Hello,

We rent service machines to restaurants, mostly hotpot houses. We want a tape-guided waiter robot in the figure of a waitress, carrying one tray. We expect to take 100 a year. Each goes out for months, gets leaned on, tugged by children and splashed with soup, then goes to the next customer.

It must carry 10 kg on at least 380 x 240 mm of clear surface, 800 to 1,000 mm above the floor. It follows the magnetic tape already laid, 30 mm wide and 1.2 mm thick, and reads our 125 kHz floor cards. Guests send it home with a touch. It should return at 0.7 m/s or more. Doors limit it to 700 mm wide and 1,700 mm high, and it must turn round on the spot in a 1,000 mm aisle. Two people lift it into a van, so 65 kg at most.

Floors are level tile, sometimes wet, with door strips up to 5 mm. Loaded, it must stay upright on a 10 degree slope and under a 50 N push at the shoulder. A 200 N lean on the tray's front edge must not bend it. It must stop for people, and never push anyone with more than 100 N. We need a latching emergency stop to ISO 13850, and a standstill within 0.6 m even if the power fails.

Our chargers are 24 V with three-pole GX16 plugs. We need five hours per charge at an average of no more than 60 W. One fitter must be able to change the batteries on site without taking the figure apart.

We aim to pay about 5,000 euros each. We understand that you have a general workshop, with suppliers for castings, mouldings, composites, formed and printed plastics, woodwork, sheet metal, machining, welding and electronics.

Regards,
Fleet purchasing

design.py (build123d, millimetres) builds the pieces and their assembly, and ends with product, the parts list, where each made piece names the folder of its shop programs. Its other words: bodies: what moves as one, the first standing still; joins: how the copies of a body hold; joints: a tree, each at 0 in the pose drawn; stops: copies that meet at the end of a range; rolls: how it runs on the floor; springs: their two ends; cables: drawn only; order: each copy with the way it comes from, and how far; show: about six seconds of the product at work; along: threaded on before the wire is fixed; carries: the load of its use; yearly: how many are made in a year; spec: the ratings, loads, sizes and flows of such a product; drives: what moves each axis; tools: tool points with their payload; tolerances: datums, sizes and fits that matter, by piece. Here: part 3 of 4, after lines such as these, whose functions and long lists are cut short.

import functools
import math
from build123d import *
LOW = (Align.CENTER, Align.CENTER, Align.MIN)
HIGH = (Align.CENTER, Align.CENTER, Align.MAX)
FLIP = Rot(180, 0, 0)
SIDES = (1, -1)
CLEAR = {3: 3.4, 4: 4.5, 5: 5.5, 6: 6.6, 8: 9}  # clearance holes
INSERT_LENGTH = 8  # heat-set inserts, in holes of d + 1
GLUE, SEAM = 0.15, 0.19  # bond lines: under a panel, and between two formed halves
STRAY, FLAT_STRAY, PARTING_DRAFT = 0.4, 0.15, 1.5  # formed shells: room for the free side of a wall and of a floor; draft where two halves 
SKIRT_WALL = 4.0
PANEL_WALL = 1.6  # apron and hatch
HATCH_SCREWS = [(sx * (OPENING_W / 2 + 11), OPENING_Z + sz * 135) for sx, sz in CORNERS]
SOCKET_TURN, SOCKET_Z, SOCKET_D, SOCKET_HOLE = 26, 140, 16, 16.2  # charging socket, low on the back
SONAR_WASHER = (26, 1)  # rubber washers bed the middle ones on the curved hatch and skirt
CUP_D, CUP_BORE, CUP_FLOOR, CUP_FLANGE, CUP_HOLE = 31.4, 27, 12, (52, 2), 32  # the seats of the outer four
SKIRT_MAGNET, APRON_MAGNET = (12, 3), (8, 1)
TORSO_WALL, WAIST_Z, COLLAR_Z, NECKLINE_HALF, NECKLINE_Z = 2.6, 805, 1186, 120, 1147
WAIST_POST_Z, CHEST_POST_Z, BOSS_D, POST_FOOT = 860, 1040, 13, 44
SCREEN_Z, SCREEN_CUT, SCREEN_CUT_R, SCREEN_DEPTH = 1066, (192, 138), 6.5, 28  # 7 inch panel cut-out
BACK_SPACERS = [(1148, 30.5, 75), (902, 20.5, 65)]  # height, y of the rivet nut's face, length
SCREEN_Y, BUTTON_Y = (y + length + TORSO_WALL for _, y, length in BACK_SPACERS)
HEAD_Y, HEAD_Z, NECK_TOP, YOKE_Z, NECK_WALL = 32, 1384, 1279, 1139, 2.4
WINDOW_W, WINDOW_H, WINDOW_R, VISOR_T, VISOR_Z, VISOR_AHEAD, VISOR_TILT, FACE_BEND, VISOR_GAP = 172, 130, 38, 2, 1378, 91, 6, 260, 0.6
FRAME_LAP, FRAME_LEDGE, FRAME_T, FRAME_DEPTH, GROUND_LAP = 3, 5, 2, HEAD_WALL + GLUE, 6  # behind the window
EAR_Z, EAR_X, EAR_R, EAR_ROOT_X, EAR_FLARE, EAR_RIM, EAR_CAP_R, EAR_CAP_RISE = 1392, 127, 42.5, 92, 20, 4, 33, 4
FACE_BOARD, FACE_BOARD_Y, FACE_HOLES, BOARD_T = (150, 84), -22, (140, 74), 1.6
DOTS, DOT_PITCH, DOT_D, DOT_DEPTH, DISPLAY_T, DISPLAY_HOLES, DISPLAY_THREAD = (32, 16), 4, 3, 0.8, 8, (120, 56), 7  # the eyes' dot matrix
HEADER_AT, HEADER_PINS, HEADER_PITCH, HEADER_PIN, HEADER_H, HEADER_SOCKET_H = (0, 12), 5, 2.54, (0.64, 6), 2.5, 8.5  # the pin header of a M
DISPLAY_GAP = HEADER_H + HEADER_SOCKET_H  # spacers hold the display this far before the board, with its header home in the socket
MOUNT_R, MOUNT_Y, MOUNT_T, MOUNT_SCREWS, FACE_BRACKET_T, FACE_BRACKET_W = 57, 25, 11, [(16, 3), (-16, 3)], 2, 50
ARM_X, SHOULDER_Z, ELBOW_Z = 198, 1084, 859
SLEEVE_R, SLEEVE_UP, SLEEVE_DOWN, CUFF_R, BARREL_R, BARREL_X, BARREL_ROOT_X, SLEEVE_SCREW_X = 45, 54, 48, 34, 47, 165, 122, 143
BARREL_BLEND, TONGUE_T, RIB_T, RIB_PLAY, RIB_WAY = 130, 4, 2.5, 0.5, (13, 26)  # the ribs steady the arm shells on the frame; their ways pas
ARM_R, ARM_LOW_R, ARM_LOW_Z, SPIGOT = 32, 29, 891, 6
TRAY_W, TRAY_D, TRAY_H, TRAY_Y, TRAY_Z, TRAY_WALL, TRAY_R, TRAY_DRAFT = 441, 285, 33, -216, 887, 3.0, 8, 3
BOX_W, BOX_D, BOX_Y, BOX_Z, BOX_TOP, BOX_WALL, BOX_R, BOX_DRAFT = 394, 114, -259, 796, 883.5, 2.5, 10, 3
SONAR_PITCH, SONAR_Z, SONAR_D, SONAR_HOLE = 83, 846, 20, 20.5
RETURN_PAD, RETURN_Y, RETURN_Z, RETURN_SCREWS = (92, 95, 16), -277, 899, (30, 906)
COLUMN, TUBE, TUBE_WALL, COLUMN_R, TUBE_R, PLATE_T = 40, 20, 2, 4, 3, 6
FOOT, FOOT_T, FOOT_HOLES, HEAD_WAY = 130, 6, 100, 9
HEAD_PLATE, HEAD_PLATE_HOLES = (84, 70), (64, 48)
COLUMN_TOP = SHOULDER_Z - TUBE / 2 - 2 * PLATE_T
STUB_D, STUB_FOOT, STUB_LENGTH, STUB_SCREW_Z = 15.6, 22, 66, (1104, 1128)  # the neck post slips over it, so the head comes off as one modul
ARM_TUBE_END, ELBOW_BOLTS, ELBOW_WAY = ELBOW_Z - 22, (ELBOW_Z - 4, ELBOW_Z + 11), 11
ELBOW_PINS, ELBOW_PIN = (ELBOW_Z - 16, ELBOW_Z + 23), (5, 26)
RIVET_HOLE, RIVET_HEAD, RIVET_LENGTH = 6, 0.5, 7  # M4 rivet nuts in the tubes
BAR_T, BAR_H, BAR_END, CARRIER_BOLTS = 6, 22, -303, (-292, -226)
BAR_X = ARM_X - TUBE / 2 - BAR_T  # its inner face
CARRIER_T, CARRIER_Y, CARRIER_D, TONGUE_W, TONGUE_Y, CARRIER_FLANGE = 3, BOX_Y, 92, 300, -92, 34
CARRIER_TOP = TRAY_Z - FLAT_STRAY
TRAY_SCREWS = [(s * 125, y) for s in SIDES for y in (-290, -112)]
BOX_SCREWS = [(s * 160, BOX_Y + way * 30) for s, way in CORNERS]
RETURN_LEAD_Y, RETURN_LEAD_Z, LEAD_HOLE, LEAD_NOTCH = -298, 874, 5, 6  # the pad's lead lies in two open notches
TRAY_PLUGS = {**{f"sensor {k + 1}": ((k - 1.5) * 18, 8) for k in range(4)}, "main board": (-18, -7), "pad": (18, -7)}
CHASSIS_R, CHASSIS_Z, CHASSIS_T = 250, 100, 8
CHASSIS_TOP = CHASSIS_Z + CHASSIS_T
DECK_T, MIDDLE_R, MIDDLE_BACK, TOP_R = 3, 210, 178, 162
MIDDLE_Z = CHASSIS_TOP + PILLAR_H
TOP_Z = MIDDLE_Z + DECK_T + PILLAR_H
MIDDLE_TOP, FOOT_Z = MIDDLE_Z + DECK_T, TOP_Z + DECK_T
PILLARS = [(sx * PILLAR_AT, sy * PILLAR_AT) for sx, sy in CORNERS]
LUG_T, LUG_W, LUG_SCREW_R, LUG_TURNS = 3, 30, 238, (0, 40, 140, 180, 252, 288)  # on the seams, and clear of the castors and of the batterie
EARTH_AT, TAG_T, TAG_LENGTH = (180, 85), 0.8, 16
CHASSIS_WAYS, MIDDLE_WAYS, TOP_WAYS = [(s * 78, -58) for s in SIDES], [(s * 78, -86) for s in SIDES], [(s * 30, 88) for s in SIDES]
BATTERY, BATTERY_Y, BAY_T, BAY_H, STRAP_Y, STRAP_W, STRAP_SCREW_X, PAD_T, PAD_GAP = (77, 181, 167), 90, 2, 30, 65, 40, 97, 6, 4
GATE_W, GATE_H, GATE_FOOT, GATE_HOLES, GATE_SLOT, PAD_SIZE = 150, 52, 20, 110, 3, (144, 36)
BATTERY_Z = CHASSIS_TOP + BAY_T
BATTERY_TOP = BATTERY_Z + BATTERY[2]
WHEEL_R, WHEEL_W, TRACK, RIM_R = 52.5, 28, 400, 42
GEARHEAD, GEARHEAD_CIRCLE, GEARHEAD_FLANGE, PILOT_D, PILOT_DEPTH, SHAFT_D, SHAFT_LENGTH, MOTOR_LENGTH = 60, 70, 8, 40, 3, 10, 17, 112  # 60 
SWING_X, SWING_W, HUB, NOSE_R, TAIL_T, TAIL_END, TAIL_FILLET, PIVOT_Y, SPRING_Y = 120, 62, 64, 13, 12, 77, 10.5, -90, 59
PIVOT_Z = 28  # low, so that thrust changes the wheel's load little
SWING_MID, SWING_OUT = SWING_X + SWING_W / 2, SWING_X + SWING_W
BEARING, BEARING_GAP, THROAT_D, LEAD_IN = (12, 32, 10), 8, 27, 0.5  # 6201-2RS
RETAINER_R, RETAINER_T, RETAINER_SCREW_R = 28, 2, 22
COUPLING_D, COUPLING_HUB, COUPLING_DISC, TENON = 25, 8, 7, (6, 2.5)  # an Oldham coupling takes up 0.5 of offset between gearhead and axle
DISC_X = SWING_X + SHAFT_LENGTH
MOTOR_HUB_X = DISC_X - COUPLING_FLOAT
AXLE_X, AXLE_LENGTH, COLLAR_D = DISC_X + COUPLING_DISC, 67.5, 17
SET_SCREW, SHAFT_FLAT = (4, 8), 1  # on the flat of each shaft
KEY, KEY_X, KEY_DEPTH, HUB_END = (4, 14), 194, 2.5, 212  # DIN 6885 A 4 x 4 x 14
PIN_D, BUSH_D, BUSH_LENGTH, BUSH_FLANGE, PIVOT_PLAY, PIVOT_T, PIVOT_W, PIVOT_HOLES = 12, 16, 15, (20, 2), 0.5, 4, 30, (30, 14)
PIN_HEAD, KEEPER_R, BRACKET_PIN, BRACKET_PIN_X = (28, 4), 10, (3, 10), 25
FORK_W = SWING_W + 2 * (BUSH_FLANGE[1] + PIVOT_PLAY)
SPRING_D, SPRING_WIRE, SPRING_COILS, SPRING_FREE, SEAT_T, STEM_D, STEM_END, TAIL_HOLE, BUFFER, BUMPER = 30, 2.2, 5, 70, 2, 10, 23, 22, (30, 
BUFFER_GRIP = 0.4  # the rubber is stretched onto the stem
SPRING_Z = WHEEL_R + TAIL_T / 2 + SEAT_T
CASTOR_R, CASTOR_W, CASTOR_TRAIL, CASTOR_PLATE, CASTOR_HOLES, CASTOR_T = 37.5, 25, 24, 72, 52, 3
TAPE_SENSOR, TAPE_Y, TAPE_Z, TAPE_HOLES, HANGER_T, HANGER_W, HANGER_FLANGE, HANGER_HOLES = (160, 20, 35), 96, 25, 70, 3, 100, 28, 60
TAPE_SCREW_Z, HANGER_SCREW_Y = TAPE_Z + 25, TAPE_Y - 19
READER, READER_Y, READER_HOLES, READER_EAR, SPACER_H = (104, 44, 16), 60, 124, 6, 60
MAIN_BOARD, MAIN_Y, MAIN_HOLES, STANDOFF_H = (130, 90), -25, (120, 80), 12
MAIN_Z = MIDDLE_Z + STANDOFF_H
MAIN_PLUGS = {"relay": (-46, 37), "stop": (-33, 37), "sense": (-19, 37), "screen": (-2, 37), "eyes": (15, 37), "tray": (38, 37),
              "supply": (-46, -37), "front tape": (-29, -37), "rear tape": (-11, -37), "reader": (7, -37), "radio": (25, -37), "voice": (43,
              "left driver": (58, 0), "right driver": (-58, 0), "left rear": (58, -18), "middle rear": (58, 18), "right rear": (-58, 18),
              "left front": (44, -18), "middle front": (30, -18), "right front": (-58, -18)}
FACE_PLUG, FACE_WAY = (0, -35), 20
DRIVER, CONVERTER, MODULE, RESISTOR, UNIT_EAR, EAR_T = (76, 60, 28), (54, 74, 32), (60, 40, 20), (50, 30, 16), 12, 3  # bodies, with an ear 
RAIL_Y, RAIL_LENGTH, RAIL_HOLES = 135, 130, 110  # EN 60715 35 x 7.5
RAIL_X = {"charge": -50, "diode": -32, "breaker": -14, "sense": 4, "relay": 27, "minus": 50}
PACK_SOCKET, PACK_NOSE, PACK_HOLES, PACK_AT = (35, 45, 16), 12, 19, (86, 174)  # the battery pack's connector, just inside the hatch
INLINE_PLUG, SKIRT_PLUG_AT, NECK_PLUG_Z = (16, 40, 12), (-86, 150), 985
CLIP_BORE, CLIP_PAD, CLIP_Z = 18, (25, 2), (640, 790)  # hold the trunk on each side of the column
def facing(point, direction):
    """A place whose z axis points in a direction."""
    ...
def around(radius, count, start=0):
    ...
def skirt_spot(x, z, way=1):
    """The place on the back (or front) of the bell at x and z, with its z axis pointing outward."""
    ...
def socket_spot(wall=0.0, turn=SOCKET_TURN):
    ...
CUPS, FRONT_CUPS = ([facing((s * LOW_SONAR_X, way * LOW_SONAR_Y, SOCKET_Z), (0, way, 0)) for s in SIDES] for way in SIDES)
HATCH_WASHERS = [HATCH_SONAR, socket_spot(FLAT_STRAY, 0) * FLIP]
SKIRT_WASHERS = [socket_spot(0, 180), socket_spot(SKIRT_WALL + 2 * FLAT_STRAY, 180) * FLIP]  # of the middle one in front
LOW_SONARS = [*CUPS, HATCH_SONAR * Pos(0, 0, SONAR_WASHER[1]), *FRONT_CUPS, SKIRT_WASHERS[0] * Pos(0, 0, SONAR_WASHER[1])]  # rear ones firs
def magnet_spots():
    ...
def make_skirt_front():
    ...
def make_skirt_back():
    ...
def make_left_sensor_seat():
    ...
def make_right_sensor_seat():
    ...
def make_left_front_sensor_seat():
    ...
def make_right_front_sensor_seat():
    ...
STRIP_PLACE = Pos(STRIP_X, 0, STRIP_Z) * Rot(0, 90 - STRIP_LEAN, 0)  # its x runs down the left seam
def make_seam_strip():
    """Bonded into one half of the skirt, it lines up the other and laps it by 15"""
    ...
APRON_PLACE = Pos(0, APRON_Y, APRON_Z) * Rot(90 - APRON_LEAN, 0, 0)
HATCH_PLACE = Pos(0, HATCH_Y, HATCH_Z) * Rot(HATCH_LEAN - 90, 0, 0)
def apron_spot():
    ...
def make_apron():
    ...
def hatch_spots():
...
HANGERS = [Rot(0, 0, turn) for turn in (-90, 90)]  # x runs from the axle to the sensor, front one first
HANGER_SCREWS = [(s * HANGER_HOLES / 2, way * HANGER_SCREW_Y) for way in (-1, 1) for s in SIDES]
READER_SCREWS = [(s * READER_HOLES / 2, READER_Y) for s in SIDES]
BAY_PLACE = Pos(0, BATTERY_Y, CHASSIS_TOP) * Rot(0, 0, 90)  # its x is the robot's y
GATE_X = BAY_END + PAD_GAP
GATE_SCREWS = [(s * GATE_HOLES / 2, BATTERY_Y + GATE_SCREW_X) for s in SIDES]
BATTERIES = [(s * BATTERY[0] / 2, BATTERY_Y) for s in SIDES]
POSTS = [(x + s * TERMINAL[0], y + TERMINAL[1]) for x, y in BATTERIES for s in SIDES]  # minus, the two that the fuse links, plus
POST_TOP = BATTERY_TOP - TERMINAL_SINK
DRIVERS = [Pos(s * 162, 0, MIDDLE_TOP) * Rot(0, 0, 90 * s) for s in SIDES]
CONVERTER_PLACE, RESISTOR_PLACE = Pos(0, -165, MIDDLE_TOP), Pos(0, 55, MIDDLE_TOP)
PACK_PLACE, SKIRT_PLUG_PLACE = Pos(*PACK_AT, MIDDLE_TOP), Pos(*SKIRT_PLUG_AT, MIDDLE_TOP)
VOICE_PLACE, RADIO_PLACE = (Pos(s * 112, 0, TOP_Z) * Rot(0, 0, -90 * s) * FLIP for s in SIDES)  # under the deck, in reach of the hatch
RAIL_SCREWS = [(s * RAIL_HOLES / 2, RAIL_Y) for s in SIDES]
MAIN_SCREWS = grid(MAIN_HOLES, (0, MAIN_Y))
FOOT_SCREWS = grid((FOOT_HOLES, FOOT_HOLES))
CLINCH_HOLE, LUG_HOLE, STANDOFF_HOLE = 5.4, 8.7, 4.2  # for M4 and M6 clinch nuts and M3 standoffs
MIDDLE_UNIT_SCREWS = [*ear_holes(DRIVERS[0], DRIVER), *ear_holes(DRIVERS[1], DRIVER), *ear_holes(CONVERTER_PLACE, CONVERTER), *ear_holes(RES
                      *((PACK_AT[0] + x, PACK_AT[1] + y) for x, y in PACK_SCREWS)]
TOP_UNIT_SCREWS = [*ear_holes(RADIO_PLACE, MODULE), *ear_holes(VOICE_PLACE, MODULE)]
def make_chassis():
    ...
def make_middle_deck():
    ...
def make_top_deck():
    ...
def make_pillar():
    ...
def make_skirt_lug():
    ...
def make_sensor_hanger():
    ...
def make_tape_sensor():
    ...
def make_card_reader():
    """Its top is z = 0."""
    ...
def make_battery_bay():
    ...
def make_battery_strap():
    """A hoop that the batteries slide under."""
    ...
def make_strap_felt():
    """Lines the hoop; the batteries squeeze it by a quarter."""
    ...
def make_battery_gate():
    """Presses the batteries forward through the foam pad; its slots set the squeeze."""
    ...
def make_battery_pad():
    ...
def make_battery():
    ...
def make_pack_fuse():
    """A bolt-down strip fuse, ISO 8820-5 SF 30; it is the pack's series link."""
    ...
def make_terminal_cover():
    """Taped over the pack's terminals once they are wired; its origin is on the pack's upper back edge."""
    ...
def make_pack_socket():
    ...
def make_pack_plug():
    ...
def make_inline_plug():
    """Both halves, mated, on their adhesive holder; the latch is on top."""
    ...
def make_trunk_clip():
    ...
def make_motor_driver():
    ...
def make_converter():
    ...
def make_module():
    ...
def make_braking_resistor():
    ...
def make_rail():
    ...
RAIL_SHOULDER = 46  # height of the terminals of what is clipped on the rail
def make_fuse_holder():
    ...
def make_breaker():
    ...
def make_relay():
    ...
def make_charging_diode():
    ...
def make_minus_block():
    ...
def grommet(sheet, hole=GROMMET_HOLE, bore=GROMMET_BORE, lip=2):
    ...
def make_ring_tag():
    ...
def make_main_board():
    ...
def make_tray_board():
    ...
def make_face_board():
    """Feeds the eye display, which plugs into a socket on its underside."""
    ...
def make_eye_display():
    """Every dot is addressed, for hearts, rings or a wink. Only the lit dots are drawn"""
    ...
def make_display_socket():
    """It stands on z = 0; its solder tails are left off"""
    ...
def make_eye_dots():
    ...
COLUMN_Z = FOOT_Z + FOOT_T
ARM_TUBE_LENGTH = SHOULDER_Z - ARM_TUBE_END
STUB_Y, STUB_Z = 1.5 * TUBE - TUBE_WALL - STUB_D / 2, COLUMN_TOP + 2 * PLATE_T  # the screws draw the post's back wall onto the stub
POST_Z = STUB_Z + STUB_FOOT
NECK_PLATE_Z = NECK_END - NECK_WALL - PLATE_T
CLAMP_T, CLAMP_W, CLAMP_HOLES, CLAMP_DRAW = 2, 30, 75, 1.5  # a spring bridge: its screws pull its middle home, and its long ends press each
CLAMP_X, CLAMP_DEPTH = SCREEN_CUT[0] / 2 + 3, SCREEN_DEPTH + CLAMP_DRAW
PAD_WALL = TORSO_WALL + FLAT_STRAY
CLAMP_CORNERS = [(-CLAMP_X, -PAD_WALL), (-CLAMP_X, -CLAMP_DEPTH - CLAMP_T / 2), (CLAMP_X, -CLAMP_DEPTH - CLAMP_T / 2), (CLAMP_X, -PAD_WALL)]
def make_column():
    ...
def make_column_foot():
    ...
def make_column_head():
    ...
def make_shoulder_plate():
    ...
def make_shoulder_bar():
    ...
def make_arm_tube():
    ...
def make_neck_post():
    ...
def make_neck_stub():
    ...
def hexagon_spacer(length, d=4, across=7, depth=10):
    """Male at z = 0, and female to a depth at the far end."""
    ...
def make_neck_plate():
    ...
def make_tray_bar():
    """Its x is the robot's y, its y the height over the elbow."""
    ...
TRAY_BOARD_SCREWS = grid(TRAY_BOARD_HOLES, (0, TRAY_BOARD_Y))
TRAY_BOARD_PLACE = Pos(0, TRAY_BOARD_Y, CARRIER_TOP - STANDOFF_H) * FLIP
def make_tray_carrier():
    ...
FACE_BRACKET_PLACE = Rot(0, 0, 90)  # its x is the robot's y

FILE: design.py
FACE_BRACKET_X, FACE_BRACKET_Z = FACE_BOARD_Y + STANDOFF_H - FACE_BRACKET_T / 2, NECK_TOP + MOUNT_T + FACE_BRACKET_T / 2
FACE_BRACKET_CORNERS = [(FACE_BRACKET_X, VISOR_Z + WINDOW_H / 2 + GROUND_LAP), (FACE_BRACKET_X, FACE_BRACKET_Z), (MOUNT_SCREWS[0][1] + 8, FACE_BRACKET_Z)]


def make_face_bracket():
    upright = Plane.YZ.offset(FACE_BRACKET_X).shift_origin((FACE_BRACKET_X, 0, VISOR_Z))
    with BuildPart() as bracket:
        add(folded(FACE_BRACKET_CORNERS, FACE_BRACKET_T, FACE_BRACKET_W))
        with BuildSketch(upright):  # a black ground behind the whole window
            RectangleRounded(WINDOW_W + 2 * GROUND_LAP, WINDOW_H + 2 * GROUND_LAP, WINDOW_R + GROUND_LAP)
        extrude(amount=FACE_BRACKET_T / 2, both=True)
        with BuildSketch(upright):
            with Locations(grid(FACE_HOLES)):
                Circle(STANDOFF_HOLE / 2)
            with Locations(FACE_PLUG):
                Circle(FACE_WAY / 2)
        extrude(amount=FACE_BRACKET_T, both=True, mode=Mode.SUBTRACT)
        with Locations([(y, x, FACE_BRACKET_Z) for x, y in MOUNT_SCREWS]):
            Cylinder(CLEAR[4] / 2, FACE_BRACKET_T, mode=Mode.SUBTRACT)
    return bracket.part


def make_screen_clamp():
    with BuildPart() as clamp:
        add(folded(CLAMP_CORNERS, CLAMP_T, CLAMP_W))
        with Locations([(s * CLAMP_HOLES / 2, 0, -CLAMP_DEPTH) for s in SIDES]):
            Cylinder(CLEAR[4] / 2, CLAMP_T, align=HIGH, mode=Mode.SUBTRACT)
    return clamp.part


# ---------------------------------------------------------------- panel fittings; each has the panel's outside at z = 0

# Fittings and screw heads are tightened onto the formed walls; they are drawn clear of them by the walls' tolerance
CLEAR_OF_WALL, CLEAR_OF_PAD = Pos(0, 0, STRAY), Pos(0, 0, FLAT_STRAY)
SCREEN_PLACE = Pos(0, SCREEN_Y, SCREEN_Z) * Rot(-90, 0, 0) * CLEAR_OF_PAD
STOP_PLACE, POWER_PLACE = STOP_SPOT * CLEAR_OF_PAD, POWER_SPOT * CLEAR_OF_PAD
RETURN_PLACE = tray_wall(RETURN_Y, RETURN_Z) * CLEAR_OF_WALL
PAD_THREADS = [RETURN_PLACE.inverse() * hole * CLEAR_OF_WALL for hole in RETURN_HOLES]
GLASS, SONAR_LENGTH, STOP_LENGTH, POWER_LENGTH, SOCKET_LENGTH, SPEAKER_DEPTH = (156, 90, 1), 50, 40, 32, 18, 18
SONAR_FLANGE, SONAR_HEX = (25, 2), (22, 6)  # the sensor's flanged hexagon collar: across, high


def make_screen():
    with BuildPart() as screen:
        with BuildSketch():
            RectangleRounded(SCREEN_CUT[0] + 11, SCREEN_CUT[1] + 11, 5)
        extrude(amount=5)
        chamfer(screen.edges().group_by(Axis.Z)[-1], 1.5)
        with BuildSketch():
            RectangleRounded(SCREEN_CUT[0] - 1, SCREEN_CUT[1] - 1, SCREEN_CUT_R)
        extrude(amount=-SCREEN_DEPTH)
        with Locations((0, 0, 5)):
            Box(*GLASS[:2], 2 * GLASS[2], align=HIGH, mode=Mode.SUBTRACT)
        with Locations([(s * CLAMP_HOLES / 2, 0, -SCREEN_DEPTH) for s in SIDES]):
            Cylinder(4 / 2, 10, align=LOW, mode=Mode.SUBTRACT)
    return screen.part


def make_screen_glass():
    with BuildPart() as glass:
        with Locations((0, 0, 5 - GLASS[2])):
            Box(*GLASS, align=HIGH)
    return glass.part


def make_stop_body():
    return turned((0, -STOP_LENGTH), (21, -STOP_LENGTH), (21, -16), (22, -16), (22, 0), (44, 0), (44, 1.5), (30, 1.5), (29, 9), (0, 9))


def make_stop_head():
    with BuildPart() as head:
        add(turned((0, 9), (20, 9), (20, 16), (40, 18), (40, 26), (0, 28)))
        fillet(head.edges().filter_by(GeomType.CIRCLE).sort_by(Axis.Z)[-1], 4)
    return head.part


def make_power_button():
    return turned((0, -POWER_LENGTH), (17, -POWER_LENGTH), (17, -16), (19, -16), (19, 0), (22, 0), (22, 1), (20, 2), (15, 2), (15, 1.2), (13, 1.2), (13, 2), (0, 2))


def make_charge_socket():
    return turned((0, -SOCKET_LENGTH), (12, -SOCKET_LENGTH), (12, -12), (SOCKET_D, -12), (SOCKET_D, 0), (20, 0), (20, 2), (SOCKET_D, 2), (SOCKET_D, 8), (13, 8), (13, 1), (0, 1))


def make_socket_cap():
    """Rubber, on a tether that isn't drawn"""
    return turned((SOCKET_D - 0.4, 2.5), (20, 2.5), (20, 9), (18, 10.5), (0, 10.5), (0, 8), (SOCKET_D - 0.4, 8))


def make_sonar():
    with BuildPart() as sonar:
        add(turned((0, -SONAR_LENGTH), (SONAR_D - 2, -SONAR_LENGTH), (SONAR_D - 2, -20), (SONAR_D, -20), (SONAR_D, 0), (SONAR_D - 1, 0), (SONAR_D - 1, 9), (SONAR_D - 3, 10),
                   (SONAR_D - 5, 10), (SONAR_D - 5, 9), (0, 9)))
        Cylinder(SONAR_FLANGE[0] / 2, SONAR_FLANGE[1], align=LOW)
        with BuildSketch():
            RegularPolygon(SONAR_HEX[0] / 2, 6, major_radius=False)
            Circle(SONAR_FLANGE[0] / 2 - 0.3, mode=Mode.INTERSECT)
        extrude(amount=SONAR_HEX[1])
    return sonar.part

def make_return_pad():
    with BuildPart() as pad:
        with BuildSketch():
            RectangleRounded(*RETURN_PAD[:2], 6)
        extrude(amount=RETURN_PAD[2])
        chamfer(pad.edges().group_by(Axis.Z)[-1], 1.5)
        with Locations((0, 0, RETURN_PAD[2])):
            Cylinder(17, 1, align=HIGH, mode=Mode.SUBTRACT)
        with Locations(PAD_THREADS):
            Cylinder(4 / 2, 10, align=LOW, mode=Mode.SUBTRACT)
    return pad.part


def make_return_lens():
    return turned((0, RETURN_PAD[2] - 1), (34, RETURN_PAD[2] - 1), (34, RETURN_PAD[2]), (0, RETURN_PAD[2]))


def make_speaker():
    d = 2 * (EAR_CAP_R - 6.5) - 0.2
    return turned((0, -6), (14, -6), (d - 2, 0.5), (d, 0.5), (d, -3), (30, -10), (30, -SPEAKER_DEPTH), (0, -SPEAKER_DEPTH))


# ---------------------------------------------------------------- standard parts

@functools.cache
def cap_screw(d, length):
    """ISO 4762"""
    head = {4: 7, 5: 8.5, 6: 10, 8: 13}[d]
    return socketed(turned((0, -length), (d - 1, -length), (d, 0.5 - length), (d, 0), (head, 0), (head, 0.9 * d), (head - 0.2 * d, d), (0, d)), d, 0.8 * d, 0.55 * d)


@functools.cache
def button_screw(d, length):
    """ISO 7380"""
    head, height = {3: 5.7, 4: 7.6, 5: 9.5, 6: 10.5}[d], 0.55 * d
    return socketed(turned((0, -length), (d - 0.8, -length), (d, 0.4 - length), (d, 0), (head, 0), (head, 0.15 * height), (0.88 * head, 0.45 * height), (0.8 * d, height), (0, height)),
                    height, 0.62 * d, 0.33 * d)


def socketed(screw, top, across, depth):
    with BuildPart() as part:
        add(screw)
        with BuildSketch(Plane.XY.offset(top)):
            RegularPolygon(across / 2, 6, major_radius=False)
        extrude(amount=-depth, mode=Mode.SUBTRACT)
    return part.part


def sunk_screw(length):
    """ISO 10642 M4"""
    return socketed(turned((0, -length), (4, -length), (4, -2.48), (8.96, 0), (0, 0)), 0, 2.5, 1.5)


def set_screw(d, length):
    """ISO 4026"""
    return socketed(turned((0, -length), (0.8 * d, -length), (d, 0.1 * d - length), (d, 0), (0, 0)), 0, d / 2, 0.4 * d)


def nut(d, across, height):
    with BuildPart() as part:
        with BuildSketch():
            RegularPolygon(across / 2, 6, major_radius=False)
            Circle(d / 2, mode=Mode.SUBTRACT)
        extrude(amount=height)
    return part.part


def lock_nut():
    """ISO 7040 M8"""
    with BuildPart() as part:
        add(nut(8, 13, 6.8))
        add(turned((8, 0), (13, 0), (15.2, 0.8), (15.2, 6), (13, 6.8), (8, 6.8)), mode=Mode.INTERSECT)
        add(turned((8, 6.8), (12.2, 6.8), (12.2, 8.3), (10.4, 9.2), (8, 9.2)))
    return part.part


def clinch_nut(d=4, shank=CLINCH_HOLE, body=7.9, height=2):
    return turned((d, -0.9), (shank, -0.9), (shank, 0), (body, 0), (body, height), (d, height))


def make_rivet_nut():
    """M4 with a small head; the bulge that setting raises behind the wall is left off"""
    return turned((4, -RIVET_LENGTH), (RIVET_HOLE, -RIVET_LENGTH), (RIVET_HOLE, 0), (RIVET_HOLE + 1.5, 0), (RIVET_HOLE + 1.5, RIVET_HEAD), (4, RIVET_HEAD))


def insert(d, length=INSERT_LENGTH):
    return turned((d, 0), (d + 1, 0), (d + 1, -length), (d, -length))


def spring_pin(d, length):
    """ISO 8752; its slit is left off"""
    return turned((0.6 * d, 0), (d - 0.6, 0), (d, 0.6), (d, length - 0.6), (d - 0.6, length), (0.6 * d, length))


def magnet(d, height):
    return turned((0, 0), (d, 0), (d, height), (0, height))


def rod(d, length):
    return turned((0, 0), (d, 0), (d, -length), (0, -length))


def placed(places, piece):
    return [place * piece for place in places]


# ---------------------------------------------------------------- assembly

BEHIND = Rot(-90, 0, 0)
TAPE_SCREWS = [hanger * facing((TAPE_Y - HANGER_T, s * TAPE_HOLES / 2, TAPE_SCREW_Z), (-1, 0, 0)) for hanger in HANGERS for s in SIDES]
CLAMP_SCREWS = [SCREEN_PLACE * Pos(s * CLAMP_HOLES / 2, 0, -CLAMP_DEPTH - CLAMP_T) * FLIP for s in SIDES]
SHOULDERS = [Pos(s * ARM_X, 0, SHOULDER_Z) * Rot(0, 0, 90 - 90 * s) for s in SIDES]
BAR_PLACES = [Location(Plane((x, 0, ELBOW_Z), x_dir=(0, 1, 0), z_dir=(1, 0, 0))) for x in (BAR_X, -BAR_X - BAR_T)]
PIN_HEADS = [Pos(s * (SWING_MID + FORK_W / 2 + PIVOT_T), PIVOT_Y, PIVOT_Z) * Rot(0, 0, 90 - 90 * s) * Rot(0, 90, 0) for s in SIDES]
FACE_BOARD_FRONT = FACE_BOARD_PLACE * Pos(0, 0, BOARD_T)
DISPLAY_PLACE = FACE_BOARD_FRONT * Pos(0, 0, DISPLAY_GAP)
DISPLAY_SCREWS = [FACE_BOARD_PLACE * place for place in down(grid(DISPLAY_HOLES), 0)]
NECK_PLUG_PLACE = Pos(0, COLUMN / 2, NECK_PLUG_Z) * Rot(0, 0, 180) * Rot(90, 0, 0)
CLIPS = [Pos(s * COLUMN / 2, 0, z) * Rot(0, 0, 90 * s) * Rot(90, 0, 0) for s in SIDES for z in CLIP_Z]

if __name__ == "__main__":
    assembly = Compound(children=[
        Pos(0, 0, CHASSIS_Z) * make_chassis(),  # Chassis-1
        *placed([Pos(s * SWING_MID, PIVOT_Y, 0) * Rot(0, 0, 90 - 90 * s) for s in SIDES], make_pivot_bracket()),  # Pivot bracket
        *placed(up(BRACKET_PINS, CHASSIS_Z - PIVOT_T), spring_pin(*BRACKET_PIN)),  # Bracket pin
        *placed(down(PIVOT_SCREWS, CHASSIS_Z - PIVOT_T), cap_screw(6, 10)),  # Bracket screw with thread lock
        on_units(SWING_X)[0] * make_left_swing_arm(),  # Left swing arm-1
        on_units(SWING_X)[1] * make_right_swing_arm(),  # Right swing arm-1
        *placed(on_pivots(SWING_OUT) + on_pivots(SWING_X, FLIP), make_bush()),  # Bush
        *placed(PIN_HEADS, make_pivot_pin()),  # Pivot pin
        *placed([head * Pos(-KEEPER_R, 0, PIN_HEAD[1]) for head in PIN_HEADS], button_screw(4, 8)),  # Pivot screw with thread lock
        *placed(on_units(AXLE_X), make_axle()),  # Axle
        *placed(on_units(BEARING_X[0]) + on_units(BEARING_X[1]), make_bearing_inner()),  # Wheel bearing inner ring
        *placed(on_units(BEARING_X[0]) + on_units(BEARING_X[1]), make_bearing_outer()),  # Wheel bearing outer ring
        *placed(on_units(BEARING_X[0] + BEARING[2]), make_bearing_spacer()),  # Bearing spacer
        *placed(on_units(SWING_OUT), make_retainer()),  # Retainer
        *placed(on_units(SWING_OUT + RETAINER_T, RETAINER_HOLES), button_screw(4, 10)),  # Retainer screw with thread lock
        *placed(on_units(SWING_X), make_gearmotor()),  # Gearmotor
        *placed(on_units(SWING_X), make_gearmotor_shaft()),  # Gearmotor shaft
        *placed(on_units(SWING_X - GEARHEAD_FLANGE, GEARHEAD_HOLES, FLIP), cap_screw(5, 16)),  # Motor screw with thread lock
        *placed(on_units(MOTOR_HUB_X), coupling_hub(0)),  # Motor coupling hub
        *placed(on_units(DISC_X), make_coupling_disc()),  # Coupling disc
        *placed(on_units(AXLE_X, turn=FLIP), coupling_hub(90)),  # Axle coupling hub
        *placed([place for x in (MOTOR_HUB_X - COUPLING_HUB / 2, AXLE_X + COUPLING_HUB / 2)
                 for place in on_units(x, [(SHAFT_FLAT - SHAFT_D / 2 - SET_SCREW[1], 0)], TO_TOP)], set_screw(*SET_SCREW)),  # Set screw with thread lock
        *placed(on_units(KEY_X, [(KEY_DEPTH - BEARING[0] / 2, 0)], TO_TOP), make_key()),  # Key
        *placed(on_units(SWING_OUT), make_wheel_hub()),  # Wheel hub
        *placed(on_units(TRACK / 2), make_tyre()),  # Tyre
        *placed(on_units(HUB_END), ring(5.5, 18, 2)),  # Wheel washer
        *placed(on_units(HUB_END + 2), cap_screw(5, 12)),  # Wheel screw with thread lock
        *placed(up(SPRINGS, SPRING_Z - SEAT_T), make_spring_seat()),  # Spring seat
        *placed(up(SPRINGS, SPRING_Z), make_spring()),  # Spring
        *placed(up(SPRINGS, STEM_END), make_spring_guide()),  # Spring guide
        *placed(up(SPRINGS, CHASSIS_TOP), button_screw(6, 16)),  # Guide screw with thread lock
        *placed(down(SPRINGS, STEM_END - 2), button_screw(6, 12)),  # Buffer screw with thread lock
        *placed(up(SPRINGS, STEM_END), ring(STEM_D - BUFFER_GRIP, *BUFFER)),  # Droop buffer
        *placed(up(SPRINGS, STEM_END - 2), ring(CLEAR[6], BUFFER[0], 2)),  # Buffer washer
        *placed(up([(s * SWING_MID, 0) for s in SIDES], CHASSIS_Z), rod(*BUMPER)),  # Bump stop
        *placed(up(CASTORS, 0), make_castor_plate()),  # Castor plate
        *placed(up(CASTORS, 0), make_castor_fork()),  # Castor fork
        *placed([facing((x, y + CASTOR_TRAIL, CASTOR_R), (1, 0, 0)) for x, y in CASTORS], make_castor_wheel()),  # Castor wheel
        *placed(down(CASTOR_SCREWS, CHASSIS_Z - CASTOR_T), button_screw(6, 8)),  # Castor screw with thread lock
        *placed(HANGERS, make_sensor_hanger()),  # Sensor hanger
        *placed(down(HANGER_SCREWS, CHASSIS_Z - HANGER_T), button_screw(5, 8)),  # Hanger screw
        *placed(HANGERS, make_tape_sensor()),  # Tape sensor
        *placed(TAPE_SCREWS, button_screw(4, 10)),  # Tape sensor screw
        Pos(0, READER_Y, CHASSIS_Z - SPACER_H) * make_card_reader(),  # Card reader-1
        *placed(up(READER_SCREWS, CHASSIS_Z - SPACER_H), ring(4.3, 10, SPACER_H)),  # Reader spacer
        *placed(down(READER_SCREWS, CHASSIS_Z - SPACER_H - READER_EAR), cap_screw(4, 70)),  # Reader screw
        *placed(up(CHASSIS_WAYS, CHASSIS_Z), grommet(CHASSIS_T)),  # Chassis grommet
        Pos(*EARTH_AT, CHASSIS_TOP) * make_ring_tag(),  # Earth tag-1
        Pos(*EARTH_AT, CHASSIS_TOP + TAG_T) * button_screw(5, 8),  # Earth screw-1
        BAY_PLACE * make_battery_bay(),  # Battery bay-1
        *placed(up(BATTERIES, BATTERY_Z), make_battery()),  # Battery
        Pos(0, POSTS[0][1], POST_TOP) * make_pack_fuse(),  # Pack fuse-1
        *placed(up(POSTS[::3], POST_TOP), make_ring_tag()),  # Battery tag
        *placed(up(POSTS, POST_TOP + TAG_T), button_screw(5, 8)),  # Terminal screw
        Pos(0, BATTERY_Y + BATTERY[1] / 2, BATTERY_TOP + GLUE) * make_terminal_cover(),  # Terminal cover-1
        BAY_PLACE * make_battery_gate(),  # Battery gate-1
        BAY_PLACE * Pos(GATE_X - BAY_T / 2, 0, GATE_H - 2) * make_battery_pad(),  # Battery pad-1
        *placed(up(GATE_SCREWS, BATTERY_Z), button_screw(6, 8)),  # Gate screw
        Pos(0, STRAP_Y, 0) * make_battery_strap(),  # Battery strap-1
        Pos(0, STRAP_Y, 0) * make_strap_felt(),  # Strap felt-1
        *placed(up(STRAP_SCREWS, BATTERY_Z + BAY_T), cap_screw(6, 10)),  # Strap screw
        *placed(up(PILLARS, CHASSIS_TOP) + up(PILLARS, MIDDLE_TOP), make_pillar()),  # Pillar
        *placed(down(PILLARS, CHASSIS_Z) + up(PILLARS, FOOT_Z), cap_screw(8, 20)),  # Pillar screw
        *placed(up(PILLARS, MIDDLE_Z + DECK_T / 2 + 17.5), rod(8, 35)),  # Pillar stud
        Pos(0, 0, MIDDLE_Z) * make_middle_deck(),  # Middle deck-1
        Pos(0, 0, TOP_Z) * make_top_deck(),  # Top deck-1
        *placed(down(MIDDLE_UNIT_SCREWS + RAIL_SCREWS, MIDDLE_Z) + up(TOP_UNIT_SCREWS, FOOT_Z), clinch_nut()),  # Deck nut
        *placed(up(MIDDLE_WAYS, MIDDLE_Z) + up(TOP_WAYS, TOP_Z), grommet(DECK_T)),  # Deck grommet
        *placed(up(MAIN_SCREWS, MIDDLE_Z) + [place * Pos(0, 0, -STANDOFF_H) for place in FACE_SCREWS] + down(TRAY_BOARD_SCREWS, CARRIER_TOP), ring(3, STANDOFF_HOLE, STANDOFF_H)),  # Standoff
        Pos(0, MAIN_Y, MAIN_Z) * make_main_board(),  # Main board-1
        *placed(up(MAIN_SCREWS, MAIN_Z + BOARD_T) + [place * Pos(0, 0, BOARD_T) for place in FACE_SCREWS]
                + down(TRAY_BOARD_SCREWS, CARRIER_TOP - STANDOFF_H - BOARD_T), button_screw(3, 8)),  # Board screw
        *placed(DRIVERS, make_motor_driver()),  # Motor driver
        CONVERTER_PLACE * make_converter(),  # Converter-1
        RESISTOR_PLACE * make_braking_resistor(),  # Braking resistor-1
        PACK_PLACE * make_pack_socket(),  # Battery socket-1
        PACK_PLACE * make_pack_plug(),  # Battery plug-1
        *placed([SKIRT_PLUG_PLACE, NECK_PLUG_PLACE], make_inline_plug()),  # Inline plug
        *placed(CLIPS, make_trunk_clip()),  # Trunk clip
        RADIO_PLACE * make_module(),  # Radio module-1
        VOICE_PLACE * make_module(),  # Voice module-1
        Pos(0, RAIL_Y, MIDDLE_TOP) * make_rail(),  # Rail-1
        *placed(up(MIDDLE_UNIT_SCREWS, MIDDLE_TOP + EAR_T) + up(RAIL_SCREWS, MIDDLE_TOP + 1) + down(TOP_UNIT_SCREWS, TOP_Z - EAR_T), button_screw(4, 10)),  # Deck screw
        Pos(RAIL_X["charge"], RAIL_Y, MIDDLE_TOP) * make_fuse_holder(),  # Charging fuse holder-1
        Pos(RAIL_X["diode"], RAIL_Y, MIDDLE_TOP) * make_charging_diode(),  # Charging diode-1
        Pos(RAIL_X["sense"], RAIL_Y, MIDDLE_TOP) * make_fuse_holder(),  # Fuse holder-1
        Pos(RAIL_X["breaker"], RAIL_Y, MIDDLE_TOP) * make_breaker(),  # Breaker-1
        Pos(RAIL_X["relay"], RAIL_Y, MIDDLE_TOP) * make_relay(),  # Relay-1
        Pos(RAIL_X["minus"], RAIL_Y, MIDDLE_TOP) * make_minus_block(),  # Minus block-1
        Pos(0, 0, FOOT_Z) * make_column_foot(),  # Column foot-1
        Pos(0, 0, COLUMN_Z) * make_column(),  # Column-1
        Pos(0, 0, COLUMN_TOP) * make_column_head(),  # Column head-1
        *placed(up(FOOT_SCREWS, FOOT_Z + FOOT_T), cap_screw(8, 20)),  # Foot screw
        *placed(down(FOOT_SCREWS, TOP_Z), lock_nut()),  # Foot nut
        Location() * make_skirt_front(),  # Skirt front-1
        Location() * make_skirt_back(),  # Skirt back-1
        *placed([Rot(0, 0, turn) * STRIP_PLACE for turn in (0, 180)], make_seam_strip()),  # Seam strip
        Location() * make_left_sensor_seat(),  # Left sensor seat-1
        Location() * make_right_sensor_seat(),  # Right sensor seat-1
        Location() * make_left_front_sensor_seat(),  # Left front sensor seat-1
        Location() * make_right_front_sensor_seat(),  # Right front sensor seat-1
        APRON_PLACE * make_apron(),  # Apron-1
        *placed([spot * Pos(0, 0, GLUE / 2 - APRON_MAGNET[1]) for spot in magnet_spots()], magnet(*APRON_MAGNET)),  # Apron magnet
        *placed([spot * Pos(0, 0, GLUE / 2 - APRON_MAGNET[1]) * FLIP for spot in magnet_spots()], magnet(*SKIRT_MAGNET)),  # Skirt magnet
        apron_spot() * Pos(0, 0, -2 * GLUE - PANEL_WALL) * insert(4, SKIRT_WALL),  # Apron insert-1
        apron_spot() * CLEAR_OF_WALL * button_screw(4, 8),  # Apron screw-1
        HATCH_PLACE * make_hatch(),  # Hatch-1
        *placed([skirt_spot(x, z) * Pos(0, 0, -GLUE) for x, z in HATCH_SCREWS], insert(4, SKIRT_WALL)),  # Hatch insert
        *placed([spot * CLEAR_OF_WALL for spot in hatch_spots()], button_screw(4, 8)),  # Hatch screw
        *placed([Rot(0, 0, turn) for turn in LUG_TURNS], make_skirt_lug()),  # Skirt lug
        *placed(up(LUG_SCREWS, CHASSIS_TOP + LUG_T), clinch_nut(6, LUG_HOLE, 11, 4)),  # Lug nut
        *placed(down(LUG_SCREWS, CHASSIS_Z), cap_screw(6, 16)),  # Lug screw
        socket_spot(0.15) * make_charge_socket(),  # Charging socket-1
        socket_spot(SKIRT_WALL + 0.35) * FLIP * nut(SOCKET_D, 19, 3),  # Socket nut-1
        socket_spot(0.15) * make_socket_cap(),  # Socket cap-1
        Pos(0, 0, COLUMN_TOP + PLATE_T) * make_shoulder_plate(),  # Shoulder plate-1
        Pos(0, 0, SHOULDER_Z) * make_shoulder_bar(),  # Shoulder bar-1
        *placed([shoulder * Pos(0, 0, -ARM_TUBE_LENGTH) for shoulder in SHOULDERS], make_arm_tube()),  # Arm tube
        Pos(0, STUB_Y, STUB_Z) * make_neck_stub(),  # Neck stub-1
        Pos(0, TUBE, POST_Z) * make_neck_post(),  # Neck post-1
        *placed([Pos(0, 1.5 * TUBE, z) * BEHIND for z in STUB_SCREW_Z], button_screw(5, 8)),  # Stub screw with thread lock
        Pos(0, 0, NECK_PLATE_Z) * make_neck_plate(),  # Neck plate-1
        *placed(down(grid(HEAD_PLATE_HOLES), COLUMN_TOP), cap_screw(6, 12)),  # Shoulder screw
        *placed(up([(s * SLEEVE_SCREW_X, 0) for s in SIDES], SHOULDER_Z + TUBE / 2) + [Pos(0, y - RIVET_HEAD, z) * BEHIND for z, y, _ in BACK_SPACERS], make_rivet_nut()),  # Rivet nut
        *placed(SHOULDERS, make_sleeve()),  # Sleeve
        *placed(up([(s * SLEEVE_SCREW_X, 0) for s in SIDES], SHOULDER_Z + TUBE / 2 + RIVET_HEAD + TONGUE_T), button_screw(4, 10)),  # Sleeve screw
        *placed([Pos(s * ARM_X, 0, ARM_LOW_Z) for s in SIDES], make_upper_arm()),  # Upper arm
        *placed(BAR_PLACES, make_tray_bar()),  # Tray bar
        *placed([facing((s * (ARM_X - TUBE / 2 + TUBE_WALL), 0, z), (s, 0, 0)) for s in SIDES for z in ELBOW_BOLTS], button_screw(6, 8)),  # Elbow screw with thread lock
        *placed([facing((s * BAR_X, 0, z), (s, 0, 0)) for s in SIDES for z in ELBOW_PINS], spring_pin(*ELBOW_PIN)),  # Elbow pin
        *placed([Pos(s * ARM_X, 0, ELBOW_Z) for s in SIDES], make_elbow()),  # Elbow
        Pos(ARM_X, 0, ELBOW_Z) * make_left_forearm(),  # Left forearm-1
        Pos(-ARM_X, 0, ELBOW_Z) * make_right_forearm(),  # Right forearm-1
        Location() * make_tray_carrier(),  # Tray carrier-1
        *placed([facing((s * (BAR_X - CARRIER_T), y, ELBOW_Z), (-s, 0, 0)) for s in SIDES for y in CARRIER_BOLTS], button_screw(6, 10)),  # Carrier screw
        *placed(down(TRAY_SCREWS, CARRIER_TOP - CARRIER_T) + up(BOX_SCREWS, BOX_Z + BOX_WALL + CARRIER_T), clinch_nut()),  # Carrier nut
        facing((-BAR_X, RETURN_LEAD_Y, RETURN_LEAD_Z), (1, 0, 0)) * grommet(CARRIER_T, LEAD_HOLE, 3.2, 1),  # Carrier grommet-1
        TRAY_BOARD_PLACE * make_tray_board(),  # Tray board-1
        BOX_PLACE * make_sensor_box(),  # Sensor box-1
        *placed(down(BOX_SCREWS, BOX_Z - FLAT_STRAY), button_screw(4, 10)),  # Box screw
        *placed([place * CLEAR_OF_WALL for place in SONARS] + LOW_SONARS, make_sonar()),  # Ultrasonic sensor
        *placed([place * Pos(0, 0, -BOX_WALL) * FLIP for place in SONARS] + [cup * Pos(0, 0, -CUP_FLOOR) * FLIP for cup in CUPS]
                + [HATCH_WASHERS[1] * Pos(0, 0, SONAR_WASHER[1])] + [cup * Pos(0, 0, -CUP_FLOOR) * FLIP for cup in FRONT_CUPS]
                + [SKIRT_WASHERS[1] * Pos(0, 0, SONAR_WASHER[1])], nut(SONAR_D, 24, 4)),  # Sensor nut
        *placed(HATCH_WASHERS + SKIRT_WASHERS, ring(SONAR_D, *SONAR_WASHER)),  # Sensor washer
        TRAY_PLACE * make_tray(),  # Tray-1
        *placed(up(TRAY_SCREWS, TRAY_Z + TRAY_WALL), sunk_screw(10)),  # Tray screw
        TRAY_PLACE * Pos(0, 0, TRAY_WALL) * make_liner(),  # Liner-1
        RETURN_PLACE * make_return_pad(),  # Return pad-1
        RETURN_PLACE * make_return_lens(),  # Return pad lens-1
        *placed([hole * Pos(0, 0, -TRAY_WALL) * FLIP for hole in RETURN_HOLES], button_screw(4, 10)),  # Pad screw
        Location() * make_torso_front(),  # Torso front-1
        Location() * make_torso_back(),  # Torso back-1
        Location() * make_waist_post(),  # Waist post-1
        Location() * make_chest_post(),  # Chest post-1
        Location() * make_left_splice(),  # Left splice-1
        Location() * make_right_splice(),  # Right splice-1
        *placed([spot * Pos(0, 0, -TORSO_WALL - 2 * GLUE) for s in SIDES for spot in splice_spots(s)], insert(4)),  # Splice insert
        *placed([spot * CLEAR_OF_WALL for s in SIDES for spot in splice_spots(s)], button_screw(4, 10)),  # Splice screw

        *placed([Pos(0, -COLUMN / 2, z) * BEHIND for z in (WAIST_POST_Z, CHEST_POST_Z)], insert(4)),  # Post insert
        *placed([Pos(0, TUBE_WALL - COLUMN / 2, z) * BEHIND for z in (WAIST_POST_Z, CHEST_POST_Z)], button_screw(4, 10)),  # Post screw
        BACK_SCREWS[0] * Pos(0, 0, -TORSO_WALL - BACK_SPACERS[0][2]) * hexagon_spacer(BACK_SPACERS[0][2]),  # Upper spacer-1
        BACK_SCREWS[1] * Pos(0, 0, -TORSO_WALL - BACK_SPACERS[1][2]) * hexagon_spacer(BACK_SPACERS[1][2]),  # Lower spacer-1
        *placed([place * CLEAR_OF_PAD for place in BACK_SCREWS], button_screw(4, 10)),  # Back screw
        SCREEN_PLACE * make_screen(),  # Touch screen-1
        SCREEN_PLACE * make_screen_glass(),  # Touch screen glass-1
        SCREEN_PLACE * make_screen_clamp(),  # Screen clamp-1
        *placed(CLAMP_SCREWS, button_screw(4, 10)),  # Clamp screw
        STOP_PLACE * make_stop_body(),  # Emergency stop button-1
        STOP_PLACE * make_stop_head(),  # Emergency stop head-1
        STOP_PLACE * Pos(0, 0, -PAD_WALL) * FLIP * nut(22, 27, 5),  # Stop button nut-1
        POWER_PLACE * make_power_button(),  # Power button-1
        POWER_PLACE * Pos(0, 0, -PAD_WALL) * FLIP * nut(19, 22, 3),  # Power button nut-1
        Location() * make_neck(),  # Neck-1
        Location() * make_collar(),  # Collar-1
        *placed(down(HEAD_SCREWS, NECK_TOP), insert(5)),  # Neck insert
        *placed(down(HEAD_SCREWS, NECK_PLATE_Z), cap_screw(5, 16)),  # Neck screw
        Location() * make_head_front(),  # Head front-1
        Location() * make_head_back(),  # Head back-1
        Location() * make_crown(),  # Crown-1
        Location() * make_head_mount(),  # Head mount-1
        Location() * make_head_hoop(),  # Head hoop-1
        *placed(up(MOUNT_SCREWS, NECK_TOP + MOUNT_T), insert(4)),  # Mount insert
        FACE_BRACKET_PLACE * make_face_bracket(),  # Face bracket-1
        *placed(up(MOUNT_SCREWS, NECK_TOP + MOUNT_T + FACE_BRACKET_T), button_screw(4, 10)),  # Face bracket screw
        FACE_BOARD_PLACE * Pos(*FACE_PLUG, -STANDOFF_H) * grommet(FACE_BRACKET_T, FACE_WAY, FACE_WAY - 4),  # Face grommet-1
        FACE_BOARD_FRONT * Rot(0, 180, 0) * make_face_board(),  # Face board-1
        FACE_BOARD_FRONT * Pos(*HEADER_AT) * make_display_socket(),  # Display socket-1
        *placed([DISPLAY_PLACE * place for place in down(grid(DISPLAY_HOLES), 0)], hexagon_spacer(DISPLAY_GAP, 3, 5.5, DISPLAY_THREAD)),  # Display spacer
        DISPLAY_PLACE * make_eye_display(),  # Eye display-1
        DISPLAY_PLACE * make_eye_dots(),  # Eye display dots-1
        *placed(DISPLAY_SCREWS, button_screw(3, 8)),  # Display screw
        FACE_PLACE * make_visor_frame(),  # Visor frame-1
        FACE_PLACE * make_visor(),  # Visor-1
        *placed(EAR_CAPS, make_ear_cap()),  # Ear cap
        *placed(EAR_CAPS, make_speaker()),  # Speaker
    ])


# ---------------------------------------------------------------- harness

def cable(d, colour, *corners, ends=("frame", "frame")):
    """A cable along straight runs between corners, each rounded over five diameters or what the runs allow."""
    points = [Vector(*corner) for corner in corners]
    runs = [b - a for a, b in zip(points, points[1:])]
    stops = [(points[0], runs[0])]
    for k, (point, before, after) in enumerate(zip(points[1:], runs, runs[1:])):
        reach = min(5 * d, before.length * (0.9 if k == 0 else 0.48), after.length * (0.9 if k == len(runs) - 2 else 0.48))
        stops += [(point - before.normalized() * reach, before), (point + after.normalized() * reach, after)]
    stops.append((points[-1], runs[-1]))
    bodies = [ends[0]] + ["frame"] * (len(stops) - 2) + [ends[1]]
    return {"d": d, "finish": f"{colour} plastic", "through": [[body, [round(v, 1) for v in p], [round(v, 3) for v in way.normalized()]] for body, (p, way) in zip(bodies, stops)]}


def plug(name, rise, shift=0):
    """A plug on the main board, and the point where its cable has risen to."""
    x, y = MAIN_PLUGS[name]
    return [(x + shift, MAIN_Y + y, MAIN_Z + BOARD_T + 2), (x + shift, MAIN_Y + y, MAIN_Z + rise)]


def terminal(place, size, along, rise):
    """A terminal on a cased unit, and the point where its cable has cleared the case."""
    return [tuple((place * Pos(along, size[1] / 2 - 5, z)).position) for z in (size[2] - 8, size[2] + rise)]


def rail(name, end, rise, shift=0):
    """A terminal of what is clipped on the rail; end is -1 toward the front, 1 toward the hatch."""
    return [(RAIL_X[name] + shift, RAIL_Y + end * 31, MIDDLE_TOP + RAIL_SHOULDER + z) for z in (0, rise)]


def inline(place, way, across, behind):
    """One end of an in-line plug (way 1 or -1), and the point where its cable has cleared it."""
    return [tuple((place * Pos(across, way * (INLINE_PLUG[1] / 2 + y), INLINE_PLUG[2] / 2)).position) for y in (0, behind)]


def pack_pole(s, y, z=0):
    """In line with the plus (s = -1) or minus pole of the pack's connector."""
    return (PACK_AT[0] + s * PACK_SOCKET[0] / 4, PACK_AT[1] + y, MIDDLE_TOP + PACK_SOCKET[2] / 2 + z)


def tray_plug(name, drop):
    """A plug under the tray board, and the point where its cable has dropped to."""
    return [tuple((TRAY_BOARD_PLACE * Pos(*TRAY_PLUGS[name], z)).position) for z in (BOARD_T + 2, drop)]


def to_floor(s, dx, dy, rise):
    """From above the middle deck down through its grommet and the chassis."""
    (x, y), (u, v) = MIDDLE_WAYS[s < 0], CHASSIS_WAYS[s < 0]
    return [(x + dx, y + dy, MAIN_Z + rise), (x + dx, y + dy, MIDDLE_Z - 40), (u + dx, v + dy, CHASSIS_TOP + 60)]


def to_waist(s, dx, dy, rise):
    """From above the middle deck up through the top deck and along the column."""
    (x, y), clip = TOP_WAYS[s < 0], s * (COLUMN / 2 + CLIP_PAD[1] + CLIP_BORE / 2 + 1)
    return [(x + dx, y + dy, MAIN_Z + rise), (x + dx, y + dy, FOOT_Z + 30), (clip + dx, dy, CLIP_Z[0] - 40), (clip + dx, dy, CLIP_Z[1] + 25)]


def charging_lead(d, colour, k):
    """One of the charging socket's three leads: along the skirt and up to its plug on the middle deck."""
    pin = [tuple((socket_spot(SOCKET_LENGTH + behind) * Pos(*around(3.5, 3)[k])).position) for behind in (0, 30)]
    end = inline(SKIRT_PLUG_PLACE, 1, 4 * (k - 1), 35)
    return cable(d, colour, *pin, (end[1][0] - 26, end[1][1] + 8, 220), *end[::-1])
